We set up and look after injection moulding cells for other firms, and build our own handling equipment. On our customers' 1,500 t presses, two people still lift large parts out by hand. We need a top-entry take-out robot. It stands on the fixed platen, reaches down into the open mould, takes the part off the moving half, carries it out sideways, turns it 90° to lie flat and sets it down.

It works three shifts in warm air with oil mist. The press may close only while the arm is above the mould or outside the press; signals follow Euromap 12. If power fails, neither arm nor part may drop.

The platen has eight M24 threads in its top: two rows 410 mm apart, four at 320 mm pitch, their middle 240 mm behind the platen's mould face. Our grippers take four M8 on 30 × 66 mm. Supply is 400 V three-phase and air at 6 bar.

Our workshop welds and machines steel and aluminium. Its largest mill cuts 2,500 mm in one setting. Special tooling may cost €30,000 in all.

| Need | Target |
|---|---|
| Volume | 40 a year |
| Build cost, without cabinet | €40,000 at most |
| Load, gripper included | 35 kg, centre 150 mm before the tool face |
| Sideways from the press's middle | 3,100 mm one way, 450 mm the other |
| Tool face before the platen's mould face | from 500 to 1,700 mm |
| Drawn back, without gripper | nothing beyond 500 mm before that face |
| Tool centre below the platen's top | 1,500 mm |
| Raised arm above the platen's top | 450 mm clear |
| Height above the platen's top | 3,200 mm at most |
| Space behind the platen's mould face | 2,300 mm at most |
| Speed sideways / to the mould / vertical | 1.8 / 1.2 / 2.4 m/s |
| Mass | 1,300 kg at most |
| Drop of the loaded tool, press to far set-down | 8 mm at most |
| Drives without hand greasing | 1 month |

**Design reasoning**

### What the mould asks of the arm

The tool centre must go 1,500 mm below the platen's top, and the raised arm must clear it by 450 mm. With about 70 mm of wrist below the tool centre, that is 2,020 mm of travel. I call the movement towards the mould the kick.

My working masses are estimates: carriage 56 kg, kick beam with lift drive 116 kg, first arm stage 56 kg, second stage with wrist 25 kg. With the 35 kg load, the traverse moves 288 kg and the kick 232 kg.

### Four choices that settle the layout

| Choice | Taken | Rejected | Why it loses |
|---|---|---|---|
| Arm | two telescoping stages | one rigid arm | Lowered, its top must still reach the upper guide block at 1,397 mm. Raised 2,020 mm, it stands at 3,417 mm; the limit is 3,200 |
| Kick | the whole beam slides on top of the carriage | fixed beam, arm running along it | The beam would always stand well over 1,000 mm before the platen; the limit is 500 |
| Second stage | belt loop driven by the first | a servo of its own | One more motor, reducer, drive and moving power cable against the €40,000 |
| Flip | tandem air cylinder | single 63 mm piston | 0.6 N/mm² × 3,117 mm² × 36 mm = 67 N m; the load asks 70 |

### A 5 m beam standing on one foot

The riser stands on the press's middle, so 3,485 mm of the beam overhangs. The beam is a 300 × 200 × 10 mm hollow section in S355, with a second moment of area of about 60 × 10⁶ mm⁴.

- Moving load at the far end: 2,825 N × 3,020³ / (3EI) = 2.1 mm.
- The beam's own weight, with seats, rails and fittings, adds about 1.3 mm there.
- With the kick fully out, about 3.6 kN m twists the beam by 1.1 mrad, or 2.5 mm at the load.

That makes about 6 mm. Bending stress is only some 25 MPa, so stiffness governs.

The riser is a welded box with 8 mm walls. It puts the beam's underside 750 mm above the platen. A riser 100 mm lower would leave 442 mm under the raised arm, which is too little.

Rails and rack need straight seats longer than the mill cuts. Each seat is therefore two bars end to end, 2,320 mm for the rails and 2,250 mm for the rack. They are welded on, then milled and ground, one bar to a setting. Each has a shoulder against which rail or rack is pushed.

### Three racks, 200 mm a turn

All three axes use hardened helical racks. Both pinion sizes travel 200 mm a turn, and traverse and lift share one pinion.

| Axis | Motor and ratio | Needs | Has |
|---|---|---|---|
| Traverse | 2 kW, 5 : 1 | 1.8 m/s, 288 kg | 2.0 m/s; 2,190 N peak, or 7.6 m/s² |
| Kick | 1 kW, 7 : 1 | 1.2 m/s, 232 kg | 1.4 m/s; 1,530 N peak, or 6.6 m/s² |
| Lift | 3 kW, 15 : 1 | 9.81 × (56 + 2 × 60) = 1,727 N to hold | 2,120 N rated, 3,700 N peak; 1.33 m/s at the rack |

The belt doubles the lift to 2.66 m/s at the tool. Reducers are rated at 120 N m, which is 3,770 N at the rack, so the lift's peak stops just below that. Its spring brake holds 12 × 15 / 0.0318 = 5,660 N.

At full kick, the arm loads each front guide block with about 6.7 kN; a size 30 block is rated at 38.7 kN.

A full-speed traverse crash brings ½ × 288 × 2² = 576 J. With a motor that still pushes, a 60 mm long buffer would meet 576 + 2,190 × 0.06 = 707 J and take only 600 J. Each end therefore has one of the same foam and diameter, 80 mm long, which takes 800 J and meets 576 + 2,190 × 0.08 = 751 J. The spinning rotor adds about 20 J. That leaves 4%, on estimated masses: some 14 kg more would use it up. So it isn't shown to fit; the moving parts have to be weighed, and the traverse set slower than 2.0 m/s if they are heavier. The longer buffers leave 55 mm of travel to spare on the short side.

### An arm that doubles its stroke

The first stage is a 120 × 90 mm extrusion with rails on both faces. It moves 1,200 mm. An AT10 belt, 32 mm wide, runs round an idler at each end. Its rear run is clamped to the housing and its front run to the second stage, which moves another 1,200 mm.

At each end of the stroke, one shock absorber meets the housing and another meets the second stage's saddle, to spare the belt the blow. At full speed the two stages carry ½ × 56 × 1.33² + ½ × 60 × 2.66² = 262 J. On the way down, gravity adds 40 J, the motor 3,700 × 0.023 = 85 J and its rotor about 80 J: 467 J in all. The two absorbers take 520 J together, but with the belt unloaded some 345 J fall to the housing's, which takes 310 J. Either a stronger one goes there, or the belt's share has to be worked out.

### Turning the part inside an 80 mm arm

The load's centre lies 205 mm from the hinge: 70 N m at rest and 113 N m while the arm pulls out at 6 m/s². The tandem cylinder, 68 mm outside, fits the second stage's 72 mm inside. It gives 3,550 N on a 36 mm pitch radius, or 128 N m. A bronze pad behind the rack takes the teeth's side force.

### Materials and processes for 40 a year

Tooling money goes into dies for the large arm and beam sections. Their long shapes then need milling only at seats and the kick beam's nose.

| Pieces | Material | Process |
|---|---|---|
| Riser, adapter, end stops | S235 | laser or flame cut, riser pads sawn; riser and stops welded |
| Traverse beam | S355 | sawn tube; seats welded on, milled and ground; drilled |
| Kick beam, both stages | 6063-T6 | extruded, sawn, drilled; kick beam and first stage milled |
| Carriage, housing, cheeks, saddle | 6061-T6 | milled plate |
| Wrist body, idler heads | 6061-T6 | milled from block |
| Drive pinions | 16MnCr5 | turned, hobbed, case-hardened |
| Flip rack, pinion, axle | 42CrMo4 | turned; rack milled, pinion hobbed |
| Trays, covers, hoods | DC01, 5052; end covers S235 | laser cut, folded where needed |

Bought: motors, reducers, rails, blocks, racks, belt, chains, buffers, cylinder, valves and switches.

### Lines through three moving joints

An energy chain serves each linear axis. Motor and resolver cables, bus, interlock lines and air start behind the beam. The lift's lines pass through the kick beam. Two equal node boards, on carriage and arm head, keep most sensor wires short.

A cam holds the arm-up switch open as long as the arm is lowered. A second switch watches the second stage and so a parted belt. A third bridges both when the arm is outside the press. Gripper and vacuum valves hold without power.

### Building and servicing it

The riser is bolted to its adapter and the beam to the riser; rails, racks and stops follow. Kick beam, lift housing and first stage are joined on the bench, the carriage is screwed to the blocks on the kick beam's rails, and the whole is lowered onto the traverse blocks. Saddle, second stage and wrist follow, then valves, chains and hoods. Mating pieces that set the arm's squareness are dowelled and reamed together, and stay as sets.

Lubricators feed the racks. The guide blocks keep nipples for a grease gun.

### Check against the brief

| Target | Verdict |
|---|---|
| 40 a year | processes chosen for it; capacity to be tested |
| €40,000; €30,000 tooling | not costed; parts list and dies to be priced before release; belt-driven stage, air flip, shared pinion and three main profiles serve them |
| 35 kg at 150 mm | met up to 6 m/s² of pull-out |
| Sideways 3,100 / 450 mm | met: 3,440 / 505, stopping 10 mm before the buffers |
| Tool face 500 to 1,700 mm | met: 413 to 1,913 |
| Drawn back 500 mm | met: 413, or 439 while the tool plate turns |
| Depth 1,500 mm | met: 1,748 |
| Clear 450 mm | met: 542, or 531 while the tool plate turns |
| Height 3,200 mm | met: 2,840 |
| Behind 2,300 mm | met: about 2,041 |
| Speeds 1.8 / 1.2 / 2.4 m/s | met: drives set to 2.0 / 1.4 / 2.66 m/s |
| 1,300 kg | met by estimate: 1,150; to be weighed |
| Drop 8 mm | to be tested: beam about 6 mm, riser and guides extra |
| Greasing 1 month | to be tested; lubricators set for 1 to 12 months, blocks by gun |
| Press interlock | provided, over a 32-pole Euromap 12 plug; signals and stopping time to be tested |
| Power failure | arm at rest: met, the lift brake holds 3.3 times the load and its reducer is rated for 2.2 times; arm in motion: not shown, as the brake can put 180 N m on a reducer rated at 120, whose emergency rating has to be confirmed; part: to be tested for vacuum leakage |
| Part turned by 90° | met, between two stop screws |
| Three shifts in oil mist | to be tested |
| Platen, gripper, supplies | met: eight M24 at 320 × 410 mm, 240 mm behind the face; four M8 on 30 × 66 mm; 400 V, 6 bar |

Weak spots I don't accept:

- The belt has no catch: if it parts, the switch stops the press, but the second stage falls. The need to hold it then is missed. A catch has to lock it to the first stage; what trips it, where it grips and what force both stages bear as it stops 60 kg have to be worked out.
- A full-speed kick crash with a motor that still pushes brings ½ × 232 × 1.4² + 1,530 × 0.05 = 304 J. The two buffers at each end take 250 J, so this need is missed too. Thicker ones don't fit under the kick beam; how long and slender they may be, or where more can stand, has to be worked out.

Weak spots that stay open:

- The flip has 13% in hand at 6 m/s², and the lift can pull harder, so the controller must limit it; that limit has yet to be set and tested.
- The racks run open, so the cell must be fenced. The customer has yet to confirm a fence whose gate switch stops the robot.

The model that follows has neither the catch nor stronger kick buffers yet, and both hold up its release. So do the open points on the traverse buffers, the lift's absorbers and its reducer.

design.py (build123d, millimetres) builds the pieces and their assembly, and ends with product, the parts list, where each made piece names the folder of its shop programs. Part 1 of 5:

FILE: design.py
"""Top-entry take-out robot for a 1,500 t injection moulding machine: traverse, kick, telescopic lift and a pneumatic flip.

x runs along the traverse beam from its short end, -y toward the mould, z up from the platen.
From the carriage on, x is counted from the middle of the arm.
"""
import math
from functools import cache
from typing import NamedTuple

from build123d import *


# ---------------------------------------------------------------- Strokes
ARM_X = 3960  # where the arm is parked
TRAVERSE = (-3390, 575)  # from buffer to buffer
KICK = 1500
RUN_OUT = 10  # the controller stops each axis this far short of its buffers
STAGE_STROKE = 1200  # of each of the two stages
FLIP = 90
PAYLOAD = 35  # with its centre up to 150 before the tool plate


# ---------------------------------------------------------------- Standard parts
class Guide(NamedTuple):
    """A profile rail and its block, to ISO 12090-1."""
    size: int
    rail_w: float
    rail_h: float
    waist: float
    pitch: float
    screw: int
    sink: tuple  # counterbore in the rail: diameter, depth
    height: float  # from the rail's foot to the block's top
    gap: float
    block_w: float
    block_l: float
    steel_l: float
    holes: tuple  # pitch along, pitch across, depth
    kg_per_m: float
    block_grams: int
    kn: float


class Teeth(NamedTuple):
    """A pinion and its rack."""
    module: float
    count: int
    helix: float
    rack_w: float = 0
    rack_back: float = 0  # from the pitch line
    rack_hole: float = 0  # from the back
    screw: int = 0
    bore: float = 0
    sink: tuple = ()

    @property
    def pitch(self):
        return math.pi * self.module / math.cos(math.radians(self.helix))

    @property
    def radius(self):
        return self.pitch * self.count / (2 * math.pi)


class Chain(NamedTuple):
    """An energy chain, from the pivot of its fixed end to that of its moving end."""
    pitch: float
    links: int
    width: float
    height: float
    radius: float
    lead: float  # how far the moving end stands ahead of the fixed one
    boss: float  # on each side of the end links
    comb: float  # height of the comb in each end bracket, to which the cables are tied


class Absorber(NamedTuple):
    """A hydraulic shock absorber, whose body is threaded over its length."""
    thread: float
    pitch: float
    length: float
    stroke: float
    rod: float
    button: tuple  # on the rod's end: diameter, height
    nut: tuple  # across flats, height
    joules: int
    grams: int


GUIDE_35 = Guide(35, 34, 29, 25, 80, 8, (14, 12), 55, 7.5, 70, 112.4, 80, (50, 50, 12), 6.3, 1450, 49.5)
GUIDE_30 = Guide(30, 28, 26, 20.5, 80, 8, (14, 12), 45, 6, 60, 97.4, 70, (40, 40, 10), 4.47, 880, 38.7)
GUIDE_25 = Guide(25, 23, 22, 16.6, 60, 6, (11, 9), 40, 5.5, 48, 84, 58, (35, 35, 8), 3.21, 510, 26.5)
GUIDE_20 = Guide(20, 20, 17.5, 14.6, 60, 5, (9.5, 8.5), 30, 4.6, 44, 77.5, 50.5, (36, 32, 6), 2.21, 300, 17.8)
HELIX = 19.528  # gives a round pitch along the rack: 200 mm for a turn of either pinion
MODULE_3 = Teeth(3, 20, HELIX, 29, 26, 9, 8, 10, (15, 9))  # traverse and lift
MODULE_2 = Teeth(2, 30, HELIX, 24, 22, 8, 6, 7, (11, 7))  # kick
FOAM_TEETH = Teeth(3, 17, -HELIX)  # the wheel that greases the traverse pinion
FLIP_TEETH = Teeth(3, 24, 0)
PRESSURE_ANGLE, BACKLASH = 20, 0.15
RACK_HOLE_PITCH = 125
PITCH = {3: 0.5, 4: 0.7, 4.2: 1.4, 5: 0.8, 6: 1, 8: 1.25, 10: 1.5, 12: 1.75, 16: 2, 20: 2.5, 24: 3}
CLEARANCE = {3: 3.4, 4: 4.5, 4.2: 4.8, 5: 5.5, 6: 6.6, 8: 9, 10: 11, 12: 13.5, 16: 17.5, 20: 22, 24: 26}
COUNTERBORE = {4: 8, 5: 10, 6: 11, 8: 15, 10: 18}
CAP_HEAD = {3: 5.5, 4: 7, 5: 8.5, 6: 10, 8: 13, 10: 16, 12: 18, 16: 24, 20: 30}  # ISO 4762
BUTTON_HEAD = {3: (5.7, 1.65), 4: (7.6, 2.2), 4.2: (8, 3.5), 5: (9.5, 2.75), 6: (10.5, 3.3), 8: (14, 4.4)}  # ISO 7380
SUNK_HEAD = 2.24  # ISO 10642, times the thread
CAP, BUTTON, SUNK, TAPPING, DOWEL = "ISO4762", "ISO7380", "ISO10642", "TAPPING", "ISO2338"
G_EIGHTH = (9.73, 0.907)  # G1/8 to ISO 228: major diameter, pitch
LEAD_IN = 0.5  # chamfer on seats, spigots and pin holes
PLATE_BREAK, SHEET_BREAK = 0.5, 0.3  # cut edges that a hand meets are broken: on thick plates; on sheet and tube
DRILL_POINT = 118
REAM_STOCK = 0.2
BEARING_PRESS = 0.02  # seats in aluminium are N7, and each bearing is also shut in from both sides
DOWEL_PRESS = 0.02  # blind dowel holes are reamed under size
GROMMET_LIP, GROMMET_WALL = (0.06, 3), 2  # the lip: times the hole, and at most
GROMMET_BARB = 0.6  # the inner lip of one that is pushed into a closed tube
TOOTHED_WASHER, WASHER_M8 = (6.4, 11, 0.7), (8.4, 16, 1.6)  # DIN 6798 A, pressed flat; ISO 7089
BEARING_6202, BEARING_6003, BEARING_6204 = (15, 35, 11, 21.4), (17, 35, 10, 22.8), (20, 47, 14, 28)  # bore, outside, width, inner ring
TRAVERSE_BUFFER, KICK_BUFFER = (80, 80, 12, 24), (40, 50, 8, 20)  # diameter, height, stud, its length
LIFT_BUFFER = Absorber(33, 1.5, 90, 23, 10, (25, 7), (41, 8), 310, 510)
TELESCOPE_BUFFER = Absorber(25, 1.5, 90, 23, 10, (), (30, 8), 210, 310)
ABSORBER_PROUD = 2  # its body stands this far out of the stop plate, and is the dead stop
FINE_THREAD = (12, 1)  # of proximity switches, lubricators and brushes
LUBRICATOR, BRUSH, GREASE_THREAD_L = (52, 70, 16), (28, 18), 10  # diameter, height, stem; diameter, length
GREASE_LINE_DROP, GREASE_SPIGOT = 12, (6, 16)  # under the carriage; diameter, reach
GLAND_M25, GLAND_M40 = (25, 30, 30, 17), (40, 46, 40, 0)  # thread, across flats, height, cable
GLAND_THREAD_L, GLAND_NUT_H = 10, 6
EYE_THREAD, EYE_SHANK = 24, 36  # DIN 580

# ---------------------------------------------------------------- Riser
RISER_X = 1085
ADAPTER = (1060, 480, 40)
PLATEN_HOLES = (320, 410, 4)  # for M24 into the fixed platen: pitch, across, holes in a row
RISER_FOOT = (940, 330, 20)
FOOT_HOLES = (160, 270, 6)
RISER_L, RISER_W, RISER_WALL = 860, 190, 8
RISER_FLANGE = (880, 300, 30)
RISER_PAD = (860, 60, 5)  # under each row of bolts, milled on the welded riser
RISER_WINDOW = (600, 120, 30)  # through adapter, foot and flange: length, width, corner
RIB_PITCH, RIB_WINDOW = 290, (90, 420)
RISER_BOLTS, FIRST_RISER_HOLE = 7, 5  # which holes of the beam's rows they take
PLATE_CORNER = 10

# ---------------------------------------------------------------- Traverse beam
BEAM_L, BEAM_W, BEAM_H, BEAM_WALL, BEAM_CORNER = 5000, 300, 200, 10, 20
BEAM_Z = 750
BEAM_TOP = BEAM_Z + BEAM_H
RISER_Z = ADAPTER[2] + RISER_FOOT[2]
RISER_H = BEAM_Z - RISER_Z - RISER_FLANGE[2] - RISER_PAD[2]
ROW_START, ROW_PITCH, ROW_COUNT, ROW_Y, ROW_HOLE = 55, 125, 40, 115, 17  # the riser may stand anywhere along these
LIFTING_X, LIFTING_Z, LIFTING_HOLE = (1225, 3725), 884, 76
GUARD_HOLE, GUARD_HOLES = 11, {250: (-60, 0, 60), 300: (30,), 3300: (-60, 45), 4121: (-88, -20, 50), 4235: (-88, 50), 4480: (-88, 50)}  # in the underside: y, by x
FRONT_HOLE = (4084, 803, 8)  # x, z, diameter
NUT_BAR = (800, 30, 20)
SEAT_T, SEAT_SHOULDER = 10, (8, 5)  # rails and racks are pushed against a ground shoulder: wide, high
RAIL_SEAT_W, RACK_SEAT_W = 37, 22  # up to the shoulder
SEAT_BARS = 2  # each seat is two bars end to end, as the mill cuts no longer one
SEAT_TOP = BEAM_TOP + SEAT_T
TRAVERSE_RAIL_L, TRAVERSE_RAIL_Y = 4640, 110
TRAVERSE_RACK_X, RACK_LENGTHS = 190, (1000, 1000, 1000, 1000, 500)
COVER_T, COVER_SCREW_Z, PLUG_Z = 3, 50, 877
STOP_BASE, STOP_LUG, STOP_TOE = (160, 200, 25), (100, 75, 25), 28  # the base reaches this far past the lug's face
STOP_SCREWS, STOP_EYE, STOP_BUFFER_Z = (100, 150), 72, 1020  # the eye stands this far behind the lug's face
CAM_W, CAM_H, CAM_SCREW_END = 12, 15, 9  # the outer screws stand this far from the ramps
CAMS = {"Switch cam": (70, 45), "Mould cam": (1100, 45), "Outside cam": (1620, 45), "Lift cam": (1240, 30)}  # length, angle of the ramps
HOME_CAM_X, OUTSIDE_CAM_X = 4640, 3940

# ---------------------------------------------------------------- Chain tray, terminal box and air unit
TRAY_X, TRAY_L, TRAY_W, TRAY_WALLS, TRAY_T = 2790, 2195, 116, (110, 80), 3
TRAY_SCREW_Z, TRAY_SCREW_COUNT, BOX_SCREW_COUNT, TRAY_SCREW_END = 845, 7, 5, 60
BOX_L, BOX_W, BOX_H, BOX_BACK_H, BOX_T = 1175, 255, 130, 70, 2
BOX_SLOT = (2098, 255, 76, 70)  # vent in the floor: x, y, length, width
BOX_WINDOW = (60, 48, 88, 68)  # to the tray: y, z, width, height
ENTRY_FRAME, ENTRY_SCREWS, VENT_FILTER = (106, 86, 14), (94, 74), (96, 90, 6)  # they close the window and the vent from inside
LID_LIP, LID_SCREW_Z = 92, 55
STRIP_X, STRIP_Y, STRIP_SCREW_PITCH, STRIP_FOOT = 2570, 268, 126, 4
TERMINAL, STRIP_L, STRIP_GROUPS, STRIP_GROUP_PITCH = (56, 6.2, 48), 220, (6, 16, 6), 90  # terminals for power, then for signals
GLANDS = ((2830, 185), (2830, 231), (2872, 185), (2872, 231), (2914, 208))
TRUNKS, TRUNK_Z = ((15, 184), (14, 236), (12, 202), (13, 219)), 818  # motors, resolvers, control and press: diameter, y in the window
AIR_X, AIR_Z, AIR_PITCH = 3048, 714, 85  # the filter; the regulator stands beside it
AIR_BRACKET, AIR_BRACKET_Z = (150, 130, 3), 760
EARTH_X, EARTH_LUG, EARTH_SLEEVE = 2660, (6.4, 12, 1), (13, 13.5, 5.6, 6.7)  # ring terminal; its sleeve: start, length, barrel, diameter
PRESS_PLUG_AT, PRESS_PLUG, PRESS_PLUG_TILT = (2885, 210, 140), (135, 56, 120), 22

# ---------------------------------------------------------------- Servo drives
MOTOR_SQUARE, MOTOR_OCTAGON, MOTOR_FLANGE = 90, 28, 10
MOTOR_PILOT, MOTOR_PCD, MOTOR_SHAFT = (80, 3), 100, (19, 40)  # IEC 60072 flange FF100
TRAVERSE_MOTOR_L, KICK_MOTOR_L, LIFT_MOTOR_L = 225, 188, 225  # each with its brake
STATOR, ROTOR_D, BRAKE_L, RESOLVER, MOTOR_REAR = (78, 48), 47, 35, (56, 16), 52
SOCKET_X, SOCKET_Y, SOCKET_DROP, PLUG_L = -61, 15, 45, 75  # M23 sockets: power and resolver
GEARBOX_H, GEARBOX_BASE, GEARBOX_NECK, GEARBOX_ADAPTER = 145, 40, 80, 33
GEARBOX_PLUG, BEVEL_COVER = (14, 3), (76, 3)  # diameter, height
GEARBOX_PILOT, GEARBOX_SHOULDER, GEARBOX_SHAFT = (72, 8), (35, 19), (25, 43)
CARRIER_D, SUN_REACH = 63.6, 83
CLAMP_HUB, CLAMP_SCREW_AT = (44, 7, 44), (14.5, -5, -16)  # hub: diameter, from and to below the motor
BEVEL_FLANGE, BEVEL_NECK, BEVEL_AXIS, BEVEL_BODY = (160, 12), 95, 93, (75, 110, 115)  # body: below the axis, wide, up to the motor
BEVEL_PCD, BEVEL_SCREW_ANGLE = 140, 25
TRAVERSE_RATIO, KICK_RATIO, LIFT_RATIO = 5, 7, 15
PINION_FACE, PINION_HUB, HUB_FILLET = 27, (46, 23), 1.5
KEY, KEYWAY_SHAFT, KEYWAY_HUB = (8, 7, 40), 4, 3.3  # DIN 6885
END_WASHER, WASHER_RECESS = (34, 6), (35, 6.5)
PINION_L = PINION_FACE + PINION_HUB[1]
MESH_DROP = GEARBOX_SHOULDER[1] + PINION_HUB[1] + PINION_FACE / 2  # from a gearbox's face to the middle of the teeth
PINION_R = MODULE_3.radius

# ---------------------------------------------------------------- Carriage
CARRIAGE_Z, CARRIAGE_T = SEAT_TOP + GUIDE_35.height, 30
CARRIAGE_TOP = CARRIAGE_Z + CARRIAGE_T
CARRIAGE_X, CARRIAGE_Y = (-225, 230), (-180, 220)
NOSE_X, NOSE_W, NOSE_STEP_X, NOSE_T = -350, 160, -248, 15
TRAVERSE_BLOCK_X, TRAVERSE_DRIVE_X, FOAM_WHEEL_ANGLE = 160, -295, -9
KICK_RAIL_X, KICK_BLOCK_Y = 75, (-130, 170)
POST, POST_X, POST_SCREWS, POST_WINDOW = (40, 140, 105), -220, (22, 110), 60
DRIVE_PLATE, MESH_ADJUST = (136, 140, 20), 2  # its screw holes are wide enough to set the backlash
BUFFER_POST, BUFFER_POST_Y, BUFFER_POST_SCREWS = (90, 44, 40), 20, (72, 24)
KICK_BUFFER_PITCH, KICK_BUFFER_Z = 44, 1067
STRIKER, STRIKER_Z, STRIKER_SCREW_PITCH = (80, 65, 8), 992, 40  # a steel face for each traverse buffer
BLOCK_PIN, LIFT_PIN, TELESCOPE_PIN = (8, 20, 10), (6, 20, 8), (6, 14, 6)  # the datum of a master rail's blocks: diameter, length, standing out
TRAVERSE_LUBRICATOR_AT, KICK_LUBRICATOR_Y = (-190, 185), 100
HOME_SENSOR, OUTSIDE_SENSOR, SENSOR_GAP = (118, -68), (150, -47), 2
SENSOR_REACH = CARRIAGE_TOP - BEAM_TOP - CAM_H - SENSOR_GAP
SENSOR_ANGLE, KICK_SENSOR_Y, KICK_SENSOR_Z = (40, 80, 6, 50), -150, 1110  # foot, leg, wall, length
CHAIN_ARM_X, CHAIN_ARM_T, CHAIN_ARM_SCREWS = (130, 240, 495), 4, ((150, 210), (175, 205))  # screws: x, y
CHAIN_ARM_H, CHAIN_ARM_RIB, CHAIN_ARM_SLOPE, CHAIN_ARM_HEEL = (164, 116), 30, (90, 183), 45  # front and rear wall; the slope: from, to
KICK_TRAY_Y, KICK_TRAY_H, KICK_TRAY_T = (90, 172, 1080), 50, 2  # its floor starts, its walls start, it ends
KICK_TRAY_SCREWS = (40, 50, 135)  # across, along, middle
HOOD_X, HOOD_Y, HOOD_H, HOOD_T, HOOD_FOOT = (135, 230, 290), (-90, 65), 85, 2, 20
HOOD_LIP, HOOD_SCREW_X, HOOD_CABLE_AT, HOOD_CABLE_HOLES = 18, (160, 215), (185, 45), (20, 40)
BOARD, BOARD_CORNER, BOARD_HOLES, STANDOFF = (90, 70, 1.6), 3, (80, 60, 3.2), (10, 6, 5.5)  # CAN input and output node
BOARD_SOCKETS = {"bus in": (-24, 27), "bus out": (-6, 27), "valves": (24, 27), "input 1": (-24, -27), "input 2": (-8, -27), "input 3": (8, -27), "tool": (24, -27)}
CARRIAGE_BOARD_AT = (185, 15)

# ---------------------------------------------------------------- Kick beam
KICK_W, KICK_L, KICK_CHAMFER = 200, 2090, 35
KICK_NOSE_Y, KICK_Z = -295, CARRIAGE_TOP + GUIDE_30.height
KICK_WALL, KICK_FLOOR, KICK_WEB, KICK_WEB_X, KICK_LEDGE = 6, 12, 5, 50, 18
KICK_BOSS, KICK_BOSS_Z = 22, (30, 100, 170)
KICK_RAIL_L, KICK_RAIL_START = 2000, 60
KICK_RACK_L, KICK_RACK_START = 1750, 235
CABLE_WAY_Y, CABLE_WAY_Z, CABLE_WAY = (110, 1040), 105, 90  # two holes in the right wall
KICK_STOP, KICK_STOP_SCREWS = (84, 50, 38), (56, 28)
KICK_DATUM, KICK_RIB_GAP = (6, 4), 1  # the rib that the left rail is pushed against: wide, high; its twin stands clear of the right rail
DRIVER_L, DRIVER_T, DRIVER_REACH, DRIVER_Z, DRIVER_SCREW_PITCH = 64, 3, 120, (1195, 1215), 36  # z: foot, screws
KICK_DRIVE_X = -KICK_W / 2 - MODULE_2.rack_back - PINION_R

# ---------------------------------------------------------------- Lift housing
HOUSING_X, HOUSING_Z, HOUSING_T = (-102, 80), (1002, 1393), 45
LIFT_AXIS_Y, LIFT_AXIS_Z = -379, 1150
CHEEK_R, CHEEK_T, CHEEK_BLEND, CHEEK_EDGE, CHEEK_TOP = 80, 28, 25, 2, 1265
CHEEK_SCREW_Z, CHEEK_DOWEL_Z = (1040, 1240), (1085, 1208)
LIFT_RAIL_X, LIFT_BLOCK_Z = 42, (1040, 1355)
TROUGH_W, TROUGH_Y, TROUGH_Z, TROUGH_T = 114, (-422, -361), (1015, 1312), 3
TROUGH_ARM, TROUGH_ARM_Z, TROUGH_ARM_SCREWS = 36, 1100, 18
STAY, STAY_Z, TROUGH_MOUNT_Y, DRIVER_ACCESS = (12, 2.5), 1160, -392, 12  # stay: diameter, wall
SWITCH_Y, SWITCH_Z, SWITCH_ROLLER, SWITCH_BODY = -395, 1285, 18, (30, 20, 60)  # body: square, above its origin, high
ROLLER_AT, SWITCH_SWING, LIFT_CAM_Z = (74, 1290), 30, 1299  # x and z of the free roller; where the cam begins
LIFT_LUBRICATOR_AT = (-81, 1345)  # x, z
SWITCH_PLATE, SWITCH_PLATE_SCREW_Z, SWITCH_SCREW_PITCH = (30, 190, 4), (1188, 1212), 24

# ---------------------------------------------------------------- First stage
STAGE_W, STAGE_D, STAGE_L, STAGE_Z = 120, 90, 1655, 970
STAGE_Y = KICK_NOSE_Y - HOUSING_T - GUIDE_25.height - STAGE_D / 2
STAGE_CHANNEL, STAGE_WEB, STAGE_WALLS = 58, 30, (4, 8, 9)  # walls: inner, side, under the rails
STAGE_BOSS, STAGE_BOSS_AT, STAGE_RIB = 16, (38, 22), (13, 20)
LIFT_DATUM, TELESCOPE_DATUM, RACK_DATUM = (4.5, 4), (6, 3.5), (6, 4)  # ribs that the right rails and the rack are pushed against
LIFT_RAIL_L, LIFT_RACK_L, LIFT_RACK_TOP = 1650, 1500, 2615
STOP_PLATE_T, STOP_PLATE_Y, STOP_PLATE_BUFFERS, STOP_PLATE_WINDOW = 15, (-86, 128), (-66, 100), (38, 72)
STOP_PLATE_NOSE, STOP_PLATE_CORNER = (36, 90), 5  # wide at tip and root: the blocks' grease nipples pass beside each nose
HEAD, HEAD_GAP, HEAD_AXLE_Z, HEAD_TAKE_UP, HEAD_TENSION_X = (96, 90, 85), (42.2, 74), 35, 5, 35
BELT_W, BELT_PITCH, BELT_TEETH, BELT_Y = 32, 10, 371, 5  # AT10; the loop lies this far behind the stage's middle
BELT_TOOTH, BELT_CORD = (5, 7.3, 2.5), 1  # tip, root, height; from the cords to the land and to the back
BELT_R = 20 * BELT_PITCH / (2 * math.pi)
IDLER_D, IDLER_W, IDLER_FLANGE, IDLER_SHOULDER = 2 * (BELT_R - BELT_CORD - BELT_TOOTH[2]), 40, (68, 3), 30
IDLER_SPAN = STAGE_L + 2 * (STOP_PLATE_T + HEAD_AXLE_Z)
AXLE_PLAY, IDLER_SHIM = 0.02, (15, 21, 1)
CLAMP, CLAMP_PLATE_T, CLAMP_SCREWS = (54, 160), 6, (43, 110)  # eight teeth hold each end of the belt
CLAMP_CLOSING_PITCH, CLAMP_CLOSING_SINK = 40, 17  # screws that shut a clamp on the belt before it is mounted
CLAMP_Z = (1170, 1170 + STAGE_STROKE)  # with the arm down, each clamp stands behind holes in the web
CLAMP_BED, CLAMP_FLANK = (BELT_W + 1, 2 * BELT_CORD + BELT_TOOTH[2]), 30  # bed: wide, deep
CLAMP_H = KICK_NOSE_Y - HOUSING_T - (STAGE_Y + BELT_Y + BELT_R - BELT_CORD - BELT_TOOTH[2])

# ---------------------------------------------------------------- Second stage
SADDLE_Y = STAGE_Y - STAGE_D / 2 - GUIDE_20.height
SADDLE_W, SADDLE_T, SADDLE_Z, SADDLE_BLOCK_Z = 132, 15, (2195, 2600), (2235, 2560)
SADDLE_STOP, SADDLE_STOP_SCREWS = (25, 50, 20), 24  # a steel block at each end of the saddle's back meets the telescope's absorber
WING_X, WING_Z = 170, (2250, 2587)
TUBE_W, TUBE_WALL, TUBE_CORNERS, TUBE_Z = 80, 4, (4, 28), (800, 2587)  # corners: outside, inside
TUBE_FIN, TUBE_SCREW_X, TUBE_SCREW_Z, TUBE_DOWEL_Z = (110, 6), 48, (2290, 2360, 2440, 2510), (2325, 2475)
TUBE_END_SCREWS, TUBE_HOSE_HOLE, CAP_T = 64, (14, 2300), 3
TUBE_PLUG_AT, TUBE_PORT_HOLE, TUBE_CUSHION_HOLE = (11, 2536), 18, 10
TELESCOPE_SENSOR_AT = (70, 2470)  # x, z
TUBE_Y = SADDLE_Y - SADDLE_T - TUBE_W / 2
DUCT, DUCT_Y, DUCT_Z, DUCT_SCREW_Z = (30, 48, 2), -560, 1170, (1250, 1715, 2180)
COUPLING, COUPLING_Z, COUPLING_PORTS, COUPLING_SCREWS = (24, 38, 30), 945, 20, 14
TOOL_SOCKET = (17, -12, 15)  # M12, for the gripper's two sensors: x, y, diameter
VALVE_BOX_X, VALVE_BOX_Y, VALVE_BOX_Z, VALVE_BOX_CORNER = (43, 168), -618, (2257, 2580), 25
SHELF_T, SHELF_SCREW_X, WINDOW_T, WINDOW_LAP = 8, (100, 150), 2, 3
VALVES_X, VALVES_Z, VALVES, VALVE_PITCH, VALVE_PORTS, VALVE_SCREWS = 112, 2400, (96, 110, 25), 15, 18, 84
HEAD_BOARD_Z = 2520
CHAIN_HOOD_Y, CHAIN_HOOD_Z, CHAIN_HOOD_SIDES, CHAIN_HOOD_SLOPE = -620, (2223, 2660), (125, 90), (45, 30)
CHAIN_HOOD_SCREW_Z, CHAIN_HOOD_HOLE = (2300, 2440, 2520), (-578, 2290, 48)
ANCHOR, ANCHOR_Z = (26, 40, 56), 2335
FLAG, FLAG_X, FLAG_Z, FLAG_SCREW_Z = (26, 340, 6), 79, 2500, (2515, 2565)

# ---------------------------------------------------------------- Energy chains
TRAVERSE_CHAIN_AT = (3000, 210, 785)
TRAVERSE_CHAIN = Chain(67, 40, 100, 64, 165, ARM_X + 510 - TRAVERSE_CHAIN_AT[0], 3, 0)
KICK_CHAIN_AT, KICK_CHAIN = (170, 240, 1073), Chain(56, 22, 90, 50, 100, 660, 3, -8)
LIFT_CHAIN_AT, LIFT_CHAIN = (227, -390, 1241), Chain(56, 31, 90, 50, 100, 1149, 9, -8)
CHAIN_SIDE, CHAIN_TAIL, CHAIN_SCREWS, CHAIN_FOOT = 9, 66, (38, 56), 14
CHAIN_COMB, COMB_SLOT, COMB_PITCH = (24, 4), (14, 4), 10
LANES = {  # of the traverse chain: a cable's diameter, its place across, and its layer
    "Traverse motor": (11, 32, 10), "Traverse resolver": (8, 32, -10), "Kick motor": (11, 16, 10), "Kick resolver": (8, 16, -10), "Lift motor": (11, -16, 10), "Lift resolver": (8, -16, -10),
    "Bus": (8, -36, 10), "Outside switch": (5, -27, 10), "Arm-up switch": (5, -35, -10), "Telescope switch": (5, -27, -10),
}

# ---------------------------------------------------------------- Wrist
PIVOT_Z, WRIST_W, WRIST_NOSE = 632, 63, 24
WRIST_FLANGE, FOOT_PLATE_T = (86, 16), 10
WRIST_TOP = TUBE_Z[0] - FOOT_PLATE_T - PIVOT_Z  # from the pivot, as the sizes below
WRIST_SCREW_X, WRIST_SCREW_Y, WRIST_DOWEL_X = 37.5, (-14, 23, 63), 20
RACK_D, RACK_BORE, RACK_PITCH_LINE, RACK_BACK_FLAT = 24, 25, 7, 10.5  # the flip's rack is carried by the cylinder's rod and its pad, clear of the bore
RACK_BELOW, RACK_TOP, RACK_GAPS = 70, 98, 10
ROD_Y = FLIP_TEETH.radius + RACK_PITCH_LINE
WRIST_BACK = ROD_Y + TUBE_W / 2
ROD_STROKE = FLIP_TEETH.radius * math.radians(FLIP)
RACK_NECK, RACK_NECK_Z = (18, 8), 28  # the switches read the neck
PAD_D, PAD_FLANGE, PAD_PLAY, PAD_SCREW_PITCH = 20, (40, 5), 0.05, 29  # it takes the teeth's side force
PAD_L = WRIST_BACK - ROD_Y - RACK_BACK_FLAT - PAD_PLAY
CYLINDER_D, CYLINDER_L, CYLINDER_PILOT, CYLINDER_SCREWS = 68, 330, (35, 8), 36  # a tandem cylinder inside the second stage
CYLINDER_BORE, CYLINDER_STROKE, CHAMBER_Z, PISTON_H = 63, 60, (40, 195), 30
ROD_D, ROD_THREAD = 20, (16, 1.5, 22)  # as ISO 15552 gives them for this bore
PORT_X, PORT_Z, CUSHION_Z = 32, 22, (22, 305)  # from the cylinder's axis and its face
FORK, FORK_SHOULDER, SUPPORT_RING = (35, 40, 46, 8.5), (29, 1.5), (17, 24, 2)  # slot: wide, behind and above the pivot, corner
FLIP_PINION_W, FLIP_FLAT, HUB_H, HUB_SCREWS = 34, 18, 40, (20, 28)
AXLE_HEAD, AXLE_FLAT, CIRCLIP = (22, 2.5), (10, 0.5), (16.2, 1, 1.1)  # DIN 471: groove, ring, groove's width
TOOL_PLATE, TOOL_FACE, TOOL_CORNER, TOOL_GROOVE = (52, 118, 12), 55, 20, (6, 2)
TOOL_HOLES, TOOL_PINS = (30, 66), (11, 49)  # the gripper's four M8 and two 6 mm pins
FLIP_STOP, FLIP_STOPS_AT = (8, 1, 16), ((0, 54), (-20, 46))  # thread, pitch, screwed in; x and arm of each
FITTING_THREAD_L, FITTING_H, ELBOW = 6, 24, (17, 21)  # elbow: its arm's height and reach
WRIST_SENSOR_REACH = WRIST_W / 2 - RACK_D / 2 - 1


# ================================================================ Holes, screws and outlines
RIGHT, LEFT, BACK, FRONT, UP, DOWN = (1, 0, 0), (-1, 0, 0), (0, 1, 0), (0, -1, 0), (0, 0, 1), (0, 0, -1)
ON_FACE = (Align.CENTER, Align.CENTER, Align.MIN)
UNDER_FACE = (Align.CENTER, Align.CENTER, Align.MAX)
SIDES = (-1, 1)


def place(origin, x, z):
    """A place, by where its x and z axes point."""
    return Plane(origin, x, z).location


def facing(point, way):
    """The place of a hole's mouth or a screw's head; the hole or shank runs that way, along its -z."""
    return place(point, BACK if abs(way[0]) else RIGHT, -Vector(way))


def row(first, pitch, count):
    return [first + pitch * k for k in range(count)]


def spread(pitch, count=2):
    """Evenly spaced about the middle."""
    return row(-pitch * (count - 1) / 2, pitch, count)


def grid(xs, ys, zs):
    return [(x, y, z) for x in xs for y in ys for z in zs]


class Drilling(NamedTuple):
    at: Location
    d: float
    depth: float
    kind: str = "drilled"  # or tapped, reamed, bored
    blind: bool = False
    pitch: float = 0
    sink: tuple = (0, 0)  # counterbore: diameter, depth
    mouth: float = 0  # diameter of a countersink or lead-in

    @property
    def pilot(self):
        """Diameter and full depth of the drill."""
        if self.kind == "tapped":
            return round((self.d - self.pitch) * 10 + 0.01) / 10, self.depth + self.blind * math.ceil(2 * self.pitch)
        if self.kind == "reamed":
            return round(self.d - REAM_STOCK, 1), self.depth + self.blind * 3 * REAM_STOCK
        return self.d, self.depth


def drillings(points, way, d, depth, kind="drilled", **more):
    if kind == "tapped":
        more.setdefault("pitch", PITCH.get(d))
    if kind in ("reamed", "bored"):
        more.setdefault("mouth", d + 2 * LEAD_IN)
    return [Drilling(facing(point, way), d, depth, kind, **more) for point in points]


class Screws(NamedTuple):
    """Equal screws or dowels. A seat is where a head bears; the grip is what the shank passes before its thread holds."""
    standard: str
    d: float
    length: float
    grip: float
    seats: list

    def on(self, *places):
        return self._replace(seats=[at * seat for at in places for seat in self.seats])

    def seen_from(self, at):
        return self.on(at.inverse())

    def clear(self, depth=None, start=0, sunk=0, d=None):
        """Clearance holes, from the seat or from start past it; sunk is the depth of a counterbore."""
        sink = (COUNTERBORE[self.d], sunk) if sunk else (0, 0)
        mouth = SUNK_HEAD * self.d if self.standard == SUNK else 0
        return [Drilling(seat * Pos(0, 0, sunk - start), d or CLEARANCE[self.d], (depth or self.grip) + sunk, sink=sink, mouth=mouth) for seat in self.seats]

    def tapped(self, wall=0):
        """Tapped holes: through a wall of that thickness, or blind."""
        depth = wall or math.ceil(self.length - self.grip + 1.5 * PITCH[self.d])
        return [Drilling(seat * Pos(0, 0, -self.grip), self.d, depth, "tapped", not wall, PITCH[self.d]) for seat in self.seats]

    def reamed_through(self, thickness):
        """For dowels: the holes in the piece that they are driven through."""
        return [Drilling(seat * Pos(0, 0, thickness - self.grip), self.d, thickness, "reamed", mouth=self.d + 2 * LEAD_IN) for seat in self.seats]

    def reamed_blind(self):
        """And the holes that hold them tight."""
        return [Drilling(seat * Pos(0, 0, -self.grip), self.d - DOWEL_PRESS, self.length - self.grip + 1, "reamed", True, mouth=self.d + 2 * LEAD_IN) for seat in self.seats]


def screws(standard, d, length, points, way, grip):
    return Screws(standard, d, length, grip, [facing(point, way) for point in points])


def together(*sets):
    """Sets of equal screws, as one."""
    return sets[0]._replace(seats=[seat for fastener in sets for seat in fastener.seats])


def outline(corners, mode=Mode.ADD):
    """Draws a closed outline into the open sketch; a corner (x, y, radius) is rounded."""
    face = Face(Wire.make_polygon([corner[:2] for corner in corners]))
    for x, y, *radius in corners:
        if radius and radius[0]:
            face = face.fillet_2d(radius[0], [face.vertices().sort_by_distance((x, y, 0))[0]])
    add(face if face.normal_at().Z > 0 else -face, mode=mode)


def folded(points, t, r):
    """The section of folded sheet whose one face follows the points, with the metal on their left and an inside radius r."""
    ways = [(Vector(b) - Vector(a)).normalized() for a, b in zip(points, points[1:])]
    near, far = [], []
    for point, before, after in zip(points, ways[:1] + ways, ways + ways[-1:]):
        turn = before.cross(after).Z
        inward = Vector(UP).cross(before + after) * (t / (1 + before.dot(after)))
        radii = (0, 0) if abs(turn) < 1e-6 else (r + t, r) if turn > 0 else (r, r + t)
        near.append((*point, radii[0]))
        far.append((point[0] + inward.X, point[1] + inward.Y, radii[1]))
    return near + far[::-1]


def cut_edges(sheet, t):
    """The edges where the two sides of a folded sheet meet its narrow cut faces."""
    cuts = sheet.faces().filter_by(lambda face: face.area < t * face.outer_wire().length / 2)
    sides = (sheet.faces() - cuts).edges()
    return [edge for edge in cuts.edges() if edge in sides]


def turned(corners, mode=Mode.ADD):
    """Revolves an outline (radius, z) about z into the open part."""
    with BuildSketch(Plane.XZ) as section:
        outline(corners)
    revolve(section.sketch, Axis.Z, mode=mode)


@cache
def hole_shape(*sizes):
    hole = Drilling(None, *sizes)
    r, (sink_d, sink_depth), (pilot_d, pilot_depth) = hole.d / 2, hole.sink, hole.pilot
    corners = [(0, 0), (r, 0)]
    if sink_depth:
        corners = [(0, 0), (sink_d / 2, 0), (sink_d / 2, -sink_depth), (r, -sink_depth)]
    elif hole.mouth:
        corners = [(0, 0), (hole.mouth / 2, 0), (r, r - hole.mouth / 2)]
    corners.append((r, -hole.depth))
    if pilot_depth > hole.depth:
        corners += [(pilot_d / 2, -hole.depth), (pilot_d / 2, -pilot_depth)]
    point = pilot_d / 2 / math.tan(math.radians(DRILL_POINT / 2)) if hole.blind and hole.kind != "bored" else 0
    with BuildPart() as shape:
        turned([*corners, (0, -pilot_depth - point)])
    return shape.part


def drill(holes):
    """Cuts these holes out of the open part."""
    if holes:
        add([hole.at * hole_shape(*hole[1:]) for hole in holes], mode=Mode.SUBTRACT)


def gear_outline(teeth):
    """Draws an involute gear's transverse section into the open sketch, with a gap toward +y."""
    pressure = math.atan(math.tan(math.radians(PRESSURE_ANGLE)) / math.cos(math.radians(teeth.helix)))
    base, tip, root = teeth.radius * math.cos(pressure), teeth.radius + teeth.module, teeth.radius - 1.25 * teeth.module
    start = max(base, root)

    def involute(radius):
        angle = math.acos(min(base / radius, 1))
        return math.tan(angle) - angle

    def point(radius, middle, side):
        angle = middle + side * ((teeth.pitch / 2 - BACKLASH) / (2 * teeth.radius) + involute(teeth.radius) - involute(radius))
        return Vector(radius * math.cos(angle), radius * math.sin(angle))

    step, edges = 2 * math.pi / teeth.count, []
    flank = [start + (tip - start) * (k / 4) ** 1.5 for k in range(5)]
    for middle in row(math.pi / 2 + step / 2, step, teeth.count):
        for side in SIDES:
            edges.append(Edge.make_spline([point(radius, middle, side) for radius in flank]))
            if root < start:
                edges.append(Edge.make_line(point(root, middle, side), point(start, middle, side)))
        edges.append(Edge.make_three_point_arc(point(tip, middle, -1), point(tip, middle, 0), point(tip, middle, 1)))
        edges.append(Edge.make_three_point_arc(point(root, middle, 1), point(root, middle + step / 2, 0), point(root, middle + step, -1)))
    face = Face(Wire(edges))
    add(face if face.normal_at().Z > 0 else -face)


def helical_gear(teeth, width):
    """A gear about z, with its middle at z = 0; a positive helix is left-handed."""
    twist = math.degrees(width * math.tan(math.radians(teeth.helix)) / teeth.radius)
    with BuildSketch(Plane.XY.offset(-width / 2)) as section:
        gear_outline(teeth)
    return Solid.extrude_linear_with_rotation(section.sketch.face().rotate(Axis.Z, twist / 2), (0, 0, -width / 2), (0, 0, width), -twist)


def rack_gap(teeth):
    """Half the width of a rack's gap at the teeth's tips and at their roots."""
    slope = math.tan(math.radians(PRESSURE_ANGLE)) / math.cos(math.radians(teeth.helix))
    half = teeth.pitch / 4 + BACKLASH / 2
    return half + teeth.module * slope, half - 1.25 * teeth.module * slope


# ================================================================ Where everything stands, and what screws it down
ARM = Pos(ARM_X, 0, 0)
PLACES, SCREWS = {}, {}  # by the name of the piece


def rail_stations(guide, length):
    return spread(guide.pitch, int((length - 18) // guide.pitch) + 1)


def rail_screws(guide, length, screw_length):
    grip = guide.rail_h - guide.sink[1]
    return screws(CAP, guide.screw, screw_length, grid(rail_stations(guide, length), [0], [grip]), DOWN, grip)


def block_screws(guide, screw_length, grip):
    return screws(CAP, guide.screw, screw_length, grid(spread(guide.holes[0]), spread(guide.holes[1]), [guide.height + grip]), DOWN, grip)


def rack_screws(teeth, length, screw_length):
    stations = row(RACK_HOLE_PITCH / 2, RACK_HOLE_PITCH, length // RACK_HOLE_PITCH)
    points = grid(stations, [teeth.rack_back - teeth.rack_hole], [teeth.rack_w / 2 - teeth.sink[1]])
    return screws(CAP, teeth.screw, screw_length, points, DOWN, teeth.rack_w - teeth.sink[1])


def flange_screws(screw_length, grip, z, way):
    """Four M6 on the bolt circle of a motor or gearbox."""
    square = spread(MOTOR_PCD / math.sqrt(2))
    return screws(CAP, 6, screw_length, grid(square, square, [z]), way, grip)


def chain_screws(chain, moving, sides, grip, standard=BUTTON, screw_length=12):
    """Two M6 into the boss on each of these sides of an end bracket."""
    along, z = [moving * chain.lead - back for back in CHAIN_SCREWS], [moving * 2 * chain.radius]
    return together(*(screws(standard, 6, screw_length, grid(along, [side * (chain.width / 2 + chain.boss + grip)], z), (0, -side, 0), grip) for side in sides))


def chain_foot_screws(chain, moving, grip):
    """Four M6 up into the feet of an end bracket."""
    along = [moving * chain.lead - back for back in CHAIN_SCREWS]
    return screws(BUTTON, 6, 12, grid(along, spread(chain.width - CHAIN_FOOT), [moving * 2 * chain.radius - chain.height / 2 - grip]), UP, grip)


def cam_ramp(name):
    return CAM_H / math.tan(math.radians(CAMS[name][1]))


def cam_screws(name):
    length = CAMS[name][0]
    count, span = 2 + length // 500, round(length - 2 * (cam_ramp(name) + CAM_SCREW_END))
    return screws(SUNK, 4, 20, grid(spread(span // (count - 1), count), [0], [CAM_H]), DOWN, CAM_H)


def block_pins(guide, pin, blocks, side):
    """A dowel beside each block, in the plate that the block is screwed to; the block is pushed against it."""
    d, length, out = pin
    spots = [(block * Pos(0, 0, guide.height - out)).position + Vector(side) * (guide.block_w + d) / 2 for block in blocks]
    return screws(DOWEL, d, length, spots, tuple(Plane(blocks[0]).z_dir), out)


def at(name, copy=1):
    return PLACES[name][copy - 1]


def into(piece, name, copy=1):
    """The screws of that name, in the coordinates of a piece that they pass or hold in."""
    return SCREWS[name].seen_from(at(piece, copy))


# Riser
RISER = Pos(RISER_X, 0, 0)
RISER_MIDDLE = RISER_Z + RISER_H / 2
RISER_BOLT_X = row(ROW_START + FIRST_RISER_HOLE * ROW_PITCH, ROW_PITCH, RISER_BOLTS)
PLACES["Platen adapter"] = [RISER]
PLACES["Riser foot"] = [RISER * Pos(0, 0, ADAPTER[2])]
PLACES["Riser wall"] = [RISER * place((0, side * (RISER_W / 2 - RISER_WALL), RISER_MIDDLE), (-side, 0, 0), (0, side, 0)) for side in SIDES]
PLACES["Riser end"] = [RISER * place((side * (RISER_L / 2 - RISER_WALL), 0, RISER_MIDDLE), (0, side, 0), (side, 0, 0)) for side in SIDES]
PLACES["Riser rib"] = [RISER * place((x - RISER_WALL / 2, 0, RISER_MIDDLE), BACK, RIGHT) for x in spread(RIB_PITCH)]
PLACES["Riser flange"] = [RISER * Pos(0, 0, RISER_Z + RISER_H)]
PLACES["Riser pad"] = [RISER * Pos(0, y, BEAM_Z - RISER_PAD[2]) for y in spread(2 * ROW_Y)]
SCREWS["Foot bolt"] = screws(CAP, 20, 50, grid(spread(FOOT_HOLES[0], FOOT_HOLES[2]), spread(FOOT_HOLES[1]), [RISER_Z]), DOWN, RISER_FOOT[2]).on(RISER)
PLACES["Nut bar"] = [Pos(sum(RISER_BOLT_X) / RISER_BOLTS, side * ROW_Y, BEAM_Z + BEAM_WALL) for side in SIDES]
SCREWS["Beam bolt"] = screws(CAP, 16, 65, grid(RISER_BOLT_X, spread(2 * ROW_Y), [RISER_Z + RISER_H]), UP, RISER_FLANGE[2] + RISER_PAD[2] + BEAM_WALL)

# Traverse beam
BEAM_BACK = BEAM_W / 2
RACK_L = sum(RACK_LENGTHS)
RACK_SCREW_Y = PINION_R + MODULE_3.rack_back - MODULE_3.rack_hole
TRAVERSE_RACKS = [Pos(TRAVERSE_RACK_X + sum(RACK_LENGTHS[:k]), PINION_R, SEAT_TOP + MODULE_3.rack_w / 2) for k in range(len(RACK_LENGTHS))]
PLACES["Traverse beam"] = [Pos(0, 0, BEAM_Z + BEAM_H / 2)]
PLACES["Rail seat"] = [place((BEAM_L / 2 + x, side * TRAVERSE_RAIL_Y, BEAM_TOP), (-side, 0, 0), UP) for side in SIDES for x in spread(TRAVERSE_RAIL_L / SEAT_BARS, SEAT_BARS)]
PLACES["Rack seat"] = [Pos(TRAVERSE_RACK_X + RACK_L / 2 + x, RACK_SCREW_Y, BEAM_TOP) for x in spread(RACK_L / SEAT_BARS, SEAT_BARS)]
PLACES["Traverse rail"] = [Pos(BEAM_L / 2, y, SEAT_TOP) for y in spread(2 * TRAVERSE_RAIL_Y)]
PLACES["Traverse rack"], PLACES["Traverse rack end"] = TRAVERSE_RACKS[:-1], TRAVERSE_RACKS[-1:]
SCREWS["Traverse rail screw"] = rail_screws(GUIDE_35, TRAVERSE_RAIL_L, 25).on(*PLACES["Traverse rail"])
SCREWS["Traverse rack screw"] = rack_screws(MODULE_3, RACK_L, 30).on(TRAVERSE_RACKS[0])
PLACES["End cover"] = [place((BEAM_L * (side > 0), 0, BEAM_Z + BEAM_H / 2), (0, side, 0), (side, 0, 0)) for side in SIDES]
COVER_SCREWS = screws(BUTTON, 5, 12, grid(spread(BEAM_W - BEAM_WALL), spread(2 * COVER_SCREW_Z), [COVER_T]), DOWN, COVER_T)
SCREWS["End cover screw"] = COVER_SCREWS.on(*PLACES["End cover"])
COVER_PLUG = Pos(0, PLUG_Z - BEAM_Z - BEAM_H / 2, 0)
PLACES["Blanking gland"] = [cover * COVER_PLUG * Pos(0, 0, COVER_T) for cover in PLACES["End cover"]]
PLACES["Blanking gland nut"] = [cover * COVER_PLUG * Pos(0, 0, -GLAND_NUT_H) for cover in PLACES["End cover"]]
# An end stop has its origin under the lug's face, and x toward the carriage.
STOP_GAP = STRIKER[2] + TRAVERSE_BUFFER[1]
END_STOPS = [Pos(ARM_X + TRAVERSE[0] + NOSE_X - STOP_GAP, 0, BEAM_TOP), Pos(ARM_X + TRAVERSE[1] + CARRIAGE_X[1] + STOP_GAP, 0, BEAM_TOP) * Rot(0, 0, 180)]
PLACES["Stop base"] = [stop * Pos(STOP_TOE - STOP_BASE[0] / 2, 0, 0) for stop in END_STOPS]
PLACES["Stop lug"] = [stop * place((-STOP_LUG[2], 0, STOP_BASE[2]), BACK, RIGHT) for stop in END_STOPS]
PLACES["Eye bolt"] = [stop * Pos(-STOP_EYE, 0, STOP_BASE[2]) for stop in END_STOPS]
PLACES["Traverse buffer"] = [stop * facing((0, 0, STOP_BUFFER_Z - BEAM_TOP), LEFT) for stop in END_STOPS]
STOP_BASE_SCREWS = screws(CAP, 10, 35, grid(spread(STOP_SCREWS[0]), spread(STOP_SCREWS[1]), [STOP_BASE[2]]), DOWN, STOP_BASE[2])
SCREWS["Stop screw"] = STOP_BASE_SCREWS.on(*PLACES["Stop base"])

# Cams: home and the mould's zone on one track, the zone outside the press on another, both ends of the kick, and the two stages
HOME_CAM = Pos(HOME_CAM_X, HOME_SENSOR[1], BEAM_TOP)
KICK_CAMS = [ARM * place((KICK_W / 2, KICK_SENSOR_Y + kick, KICK_SENSOR_Z), BACK, RIGHT) for kick in (0, KICK)]
TELESCOPE_CAM = ARM * place((STAGE_W / 2, STAGE_Y - STAGE_D / 2 + CAM_W / 2, TELESCOPE_SENSOR_AT[1]), UP, RIGHT)
PLACES["Switch cam"] = [HOME_CAM, *KICK_CAMS, TELESCOPE_CAM]
PLACES["Mould cam"], PLACES["Outside cam"] = [Pos(RISER_X + HOME_SENSOR[0], HOME_SENSOR[1], BEAM_TOP)], [Pos(OUTSIDE_CAM_X, OUTSIDE_SENSOR[1], BEAM_TOP)]
PLACES["Lift cam"] = [ARM * place((STAGE_W / 2, SWITCH_Y, LIFT_CAM_Z + CAMS["Lift cam"][0] / 2), UP, RIGHT)]
SCREWS["Traverse cam screw"] = together(*(cam_screws(name).on(at(name)) for name in ("Switch cam", "Mould cam", "Outside cam")))

SCREWS["Kick cam screw"], SCREWS["Telescope cam screw"] = cam_screws("Switch cam").on(*KICK_CAMS), cam_screws("Switch cam").on(TELESCOPE_CAM)
SCREWS["Lift cam screw"] = cam_screws("Lift cam").on(at("Lift cam"))

# Chain tray, terminal box and air unit
TRAY, BOX = Pos(TRAY_X, BEAM_BACK, BEAM_Z), Pos(TRAY_X - BOX_L / 2, BEAM_BACK, BEAM_Z)
TRAY_BACK = BEAM_BACK + TRAY_W
PLACES["Chain tray"], PLACES["Terminal box"], PLACES["Terminal box lid"] = [TRAY], [BOX], [BOX * Pos(0, 0, BOX_H)]
TRAY_SCREW_X = row(TRAY_SCREW_END, (TRAY_L - 2 * TRAY_SCREW_END) // (TRAY_SCREW_COUNT - 1), TRAY_SCREW_COUNT)
BOX_SCREW_X = spread((BOX_L - 2 * TRAY_SCREW_END) // (BOX_SCREW_COUNT - 1), BOX_SCREW_COUNT)
SCREWS["Tray screw"] = screws(BUTTON, 6, 12, grid(TRAY_SCREW_X, [TRAY_T], [TRAY_SCREW_Z - BEAM_Z]), FRONT, TRAY_T).on(TRAY)
SCREWS["Terminal box screw"] = screws(BUTTON, 6, 12, grid(BOX_SCREW_X, [BOX_T], [TRAY_SCREW_Z - BEAM_Z]), FRONT, BOX_T).on(BOX)
SCREWS["Lid screw"] = screws(TAPPING, 4.2, 9.5, grid(BOX_SCREW_X, [BOX_W + BOX_T], [LID_SCREW_Z]), FRONT, BOX_T).on(BOX)
PLACES["Terminal strip"] = [Pos(STRIP_X, STRIP_Y, BEAM_Z + BOX_T)]
PLACES["Vent filter"] = [Pos(*BOX_SLOT[:2], BEAM_Z + BOX_T)]
PLACES["Entry frame"] = [BOX * place((BOX_L / 2 - BOX_T, *BOX_WINDOW[:2]), FRONT, LEFT)]
ENTRY_FRAME_SCREWS = screws(BUTTON, 4, 12, grid(*map(spread, ENTRY_SCREWS), [-BOX_T]), UP, BOX_T)
SCREWS["Entry frame screw"] = ENTRY_FRAME_SCREWS.on(at("Entry frame"))
STRIP_SCREWS = screws(CAP, 6, 25, grid([0], spread(STRIP_SCREW_PITCH), [STRIP_FOOT]), DOWN, STRIP_FOOT + BOX_T)
SCREWS["Terminal strip screw"] = STRIP_SCREWS.on(at("Terminal strip"))
PLACES["Terminal strip nut"] = [seat * Pos(0, 0, -STRIP_SCREWS.grip) * Rot(180, 0, 0) for seat in SCREWS["Terminal strip screw"].seats]
PLACES["Toothed washer"] = [place((EARTH_X, BEAM_BACK + BOX_T, TRAY_SCREW_Z), LEFT, BACK)]
PLACES["Earth lug"] = [at("Toothed washer") * Pos(0, 0, TOOTHED_WASHER[2])]
SCREWS["Earth screw"] = screws(BUTTON, 6, 12, [(0, 0, EARTH_LUG[2])], DOWN, EARTH_LUG[2] + TOOTHED_WASHER[2] + BOX_T).on(at("Earth lug"))
PLACES["Cable gland"] = [facing((x, y, BEAM_Z), UP) for x, y in GLANDS]
PLACES["Cable gland nut"] = [Pos(x, y, BEAM_Z + TRAY_T) for x, y in GLANDS]
PLACES["Air unit"] = [Pos(AIR_X, TRAY_BACK, AIR_Z)]
PLACES["Air bracket"] = [place((AIR_X + AIR_PITCH / 2, TRAY_BACK, AIR_BRACKET_Z), LEFT, BACK)]
SCREWS["Air unit screw"] = screws(BUTTON, 5, 12, grid(row(AIR_X, AIR_PITCH, 2), [TRAY_BACK + AIR_BRACKET[2]], [AIR_Z]), FRONT, AIR_BRACKET[2])
PLACES["Press plug"] = [Pos(*PRESS_PLUG_AT) * Rot(0, PRESS_PLUG_TILT, 0)]

# The three drives. Each has its origin on the gearbox's output face, z into the gearbox, and y toward the rack.
DRIVES = {
    "Traverse": ARM * Pos(TRAVERSE_DRIVE_X, 0, CARRIAGE_Z + NOSE_T),
    "Kick": ARM * place((KICK_DRIVE_X, 0, CARRIAGE_TOP + POST[2] + DRIVE_PLATE[2]), FRONT, UP),
    "Lift": ARM * place((HOUSING_X[0] - CHEEK_T, LIFT_AXIS_Y, LIFT_AXIS_Z), DOWN, LEFT),
}
GEARBOXES = {**DRIVES, "Traverse": DRIVES["Traverse"] * Rot(0, 0, -90)}
BEVEL_INPUT = place((-BEVEL_BODY[2], 0, BEVEL_AXIS), DOWN, LEFT)
MOTORS = {axis: gearbox * (BEVEL_INPUT if axis == "Lift" else Pos(0, 0, GEARBOX_H)) for axis, gearbox in GEARBOXES.items()}
MOTOR_LENGTHS = {"Traverse": TRAVERSE_MOTOR_L, "Kick": KICK_MOTOR_L, "Lift": LIFT_MOTOR_L}
MOTOR_SCREWS = flange_screws(20, MOTOR_FLANGE, MOTOR_FLANGE, DOWN)
CLAMP_SCREW = screws(CAP, 5, 16, [CLAMP_SCREW_AT], BACK, 0.75 - CLAMP_SCREW_AT[1])
WASHER_SCREW = screws(SUNK, 6, 20, [(0, 0, END_WASHER[1])], DOWN, END_WASHER[1] + PINION_L - WASHER_RECESS[1] - GEARBOX_SHAFT[1])
WASHER_SEAT = Pos(0, 0, WASHER_RECESS[1] - PINION_L - GEARBOX_SHOULDER[1]) * Rot(180, 0, 0)
KEY_SEAT = place((GEARBOX_SHAFT[0] / 2 - KEYWAY_SHAFT, 0, -GEARBOX_SHOULDER[1] - GEARBOX_SHAFT[1] / 2), UP, RIGHT)
for axis, motor in MOTORS.items():
    length = MOTOR_LENGTHS[axis]
    PLACES[f"{axis} gearbox"], PLACES[f"{axis} gearbox output"] = [GEARBOXES[axis]], [DRIVES[axis]]
    for part in ("gearbox input", "motor", "stator", "rotor"):
        PLACES[f"{axis} {part}"] = [motor]
    PLACES[f"{axis} motor bearing"] = [motor * Pos(0, 0, z) for z in (1, length - MOTOR_REAR + 3)]
    PLACES[f"{axis} resolver"] = [motor * Pos(0, 0, length - 28)]
    PLACES[f"{axis} brake"] = [motor * Pos(0, 0, length - MOTOR_REAR - BRAKE_L)]
    PLACES[f"{axis} motor plug"] = [motor * Pos(SOCKET_X, y, length - SOCKET_DROP) for y in spread(2 * SOCKET_Y)]
    SCREWS[f"{axis} motor screw"], SCREWS[f"{axis} hub screw"] = MOTOR_SCREWS.on(motor), CLAMP_SCREW.on(motor)
    SCREWS[f"{axis} pinion screw"] = WASHER_SCREW.on(DRIVES[axis] * WASHER_SEAT)
PLACES["Pinion"] = [DRIVES[axis] * Pos(0, 0, -GEARBOX_SHOULDER[1]) for axis in ("Traverse", "Lift")]
PLACES["Kick pinion"] = [DRIVES["Kick"] * Pos(0, 0, -GEARBOX_SHOULDER[1])]
PLACES["Pinion key"] = [drive * KEY_SEAT for drive in DRIVES.values()]
PLACES["End washer"] = [drive * WASHER_SEAT for drive in DRIVES.values()]
SCREWS["Traverse gearbox screw"] = flange_screws(25, NOSE_T, -NOSE_T, UP).on(GEARBOXES["Traverse"])
SCREWS["Kick gearbox screw"] = flange_screws(30, DRIVE_PLATE[2], -DRIVE_PLATE[2], UP).on(GEARBOXES["Kick"])
BEVEL_SCREW_GRID = [spread(BEVEL_PCD * part(math.radians(BEVEL_SCREW_ANGLE))) for part in (math.sin, math.cos)]
BEVEL_SCREWS = screws(CAP, 8, 30, grid(*BEVEL_SCREW_GRID, [BEVEL_FLANGE[1]]), DOWN, BEVEL_FLANGE[1])
SCREWS["Lift gearbox screw"] = BEVEL_SCREWS.on(GEARBOXES["Lift"])

# Energy chains: x toward the loop, z from the fixed run to the moving one
PLACES["Traverse chain"] = [place(TRAVERSE_CHAIN_AT, RIGHT, UP)]
PLACES["Kick chain"] = [ARM * place(KICK_CHAIN_AT, BACK, UP)]
PLACES["Lift chain"] = [ARM * place(LIFT_CHAIN_AT, UP, FRONT)]
for axis, chain in (("Traverse", TRAVERSE_CHAIN), ("Kick", KICK_CHAIN), ("Lift", LIFT_CHAIN)):
    PLACES[f"{axis} chain end"] = [at(f"{axis} chain") * Pos(chain.lead, 0, 2 * chain.radius)]
SCREWS["Tray chain screw"] = chain_foot_screws(TRAVERSE_CHAIN, 0, TRAY_T).on(at("Traverse chain"))
SCREWS["Arm chain screw"] = chain_screws(TRAVERSE_CHAIN, 1, SIDES, CHAIN_ARM_T).on(at("Traverse chain"))
SCREWS["Kick tray chain screw"] = chain_screws(KICK_CHAIN, 0, SIDES, KICK_TRAY_T).on(at("Kick chain"))
SCREWS["Driver chain screw"] = chain_foot_screws(KICK_CHAIN, 1, DRIVER_T).on(at("Kick chain"))
SCREWS["Trough chain screw"] = chain_screws(LIFT_CHAIN, 0, SIDES, TROUGH_T).on(at("Lift chain"))
SCREWS["Hood chain screw"] = chain_screws(LIFT_CHAIN, 1, [1], TROUGH_T).on(at("Lift chain"))
SCREWS["Anchor screw"] = chain_screws(LIFT_CHAIN, 1, [-1], TROUGH_T + ANCHOR[0], CAP, 40).on(at("Lift chain"))

# Carriage. The grease nipples of all guide blocks point outward.
DECK = ARM * Pos(0, 0, CARRIAGE_TOP)
PLACES["Carriage plate"] = [ARM * Pos(0, 0, CARRIAGE_Z)]
PLACES["Traverse block"] = [ARM * place((side * TRAVERSE_BLOCK_X, y, SEAT_TOP), (side, 0, 0), UP) for side in SIDES for y in spread(2 * TRAVERSE_RAIL_Y)]
SCREWS["Traverse block screw"] = block_screws(GUIDE_35, 30, 20).on(*PLACES["Traverse block"])
PLACES["Kick block"] = [ARM * place((x, y, KICK_Z), way, DOWN) for x in spread(2 * KICK_RAIL_X) for y, way in zip(KICK_BLOCK_Y, (FRONT, BACK))]
SCREWS["Kick block screw"] = block_screws(GUIDE_30, 30, 21).on(*PLACES["Kick block"])
SCREWS["Traverse block pin"] = block_pins(GUIDE_35, BLOCK_PIN, PLACES["Traverse block"][::2], FRONT)
SCREWS["Kick block pin"] = block_pins(GUIDE_30, BLOCK_PIN, PLACES["Kick block"][:2], LEFT)
PLACES["Striker"] = [ARM * place((x, 0, STRIKER_Z + STRIKER[1] / 2), (0, side, 0), (side, 0, 0)) for side, x in zip(SIDES, (NOSE_X, CARRIAGE_X[1]))]
STRIKER_SCREWS = screws(SUNK, 6, 20, grid(spread(STRIKER_SCREW_PITCH), [CARRIAGE_Z + NOSE_T / 2 - STRIKER_Z - STRIKER[1] / 2], [STRIKER[2]]), DOWN, STRIKER[2])
SCREWS["Striker screw"] = STRIKER_SCREWS.on(*PLACES["Striker"])
FOAM_WHEEL_XY = tuple(Vector(TRAVERSE_DRIVE_X, 0) + Vector(PINION_R + FOAM_TEETH.radius, 0).rotate(Axis.Z, FOAM_WHEEL_ANGLE))[:2]
FOAM_WHEEL_DROP = MESH_DROP - NOSE_T
PLACES["Greasing axle"] = [ARM * Pos(*FOAM_WHEEL_XY, CARRIAGE_Z)]
PLACES["Greasing wheel"] = [at("Greasing axle") * Pos(0, 0, -FOAM_WHEEL_DROP) * Rot(0, 0, 90 + FOAM_WHEEL_ANGLE)]
PLACES["Drive post"] = [DECK * Pos(POST_X, 0, 0)]
PLACES["Drive plate"] = [DECK * Pos(KICK_DRIVE_X, 0, POST[2])]
POST_GRID = [spread(pitch) for pitch in POST_SCREWS]
SCREWS["Drive post screw"] = screws(CAP, 8, 35, grid(*POST_GRID, [-21]), UP, 21).on(at("Drive post"))
PLACES["Drive plate washer"] = [at("Drive post") * Pos(*spot) for spot in grid(*POST_GRID, [POST[2] + DRIVE_PLATE[2]])]
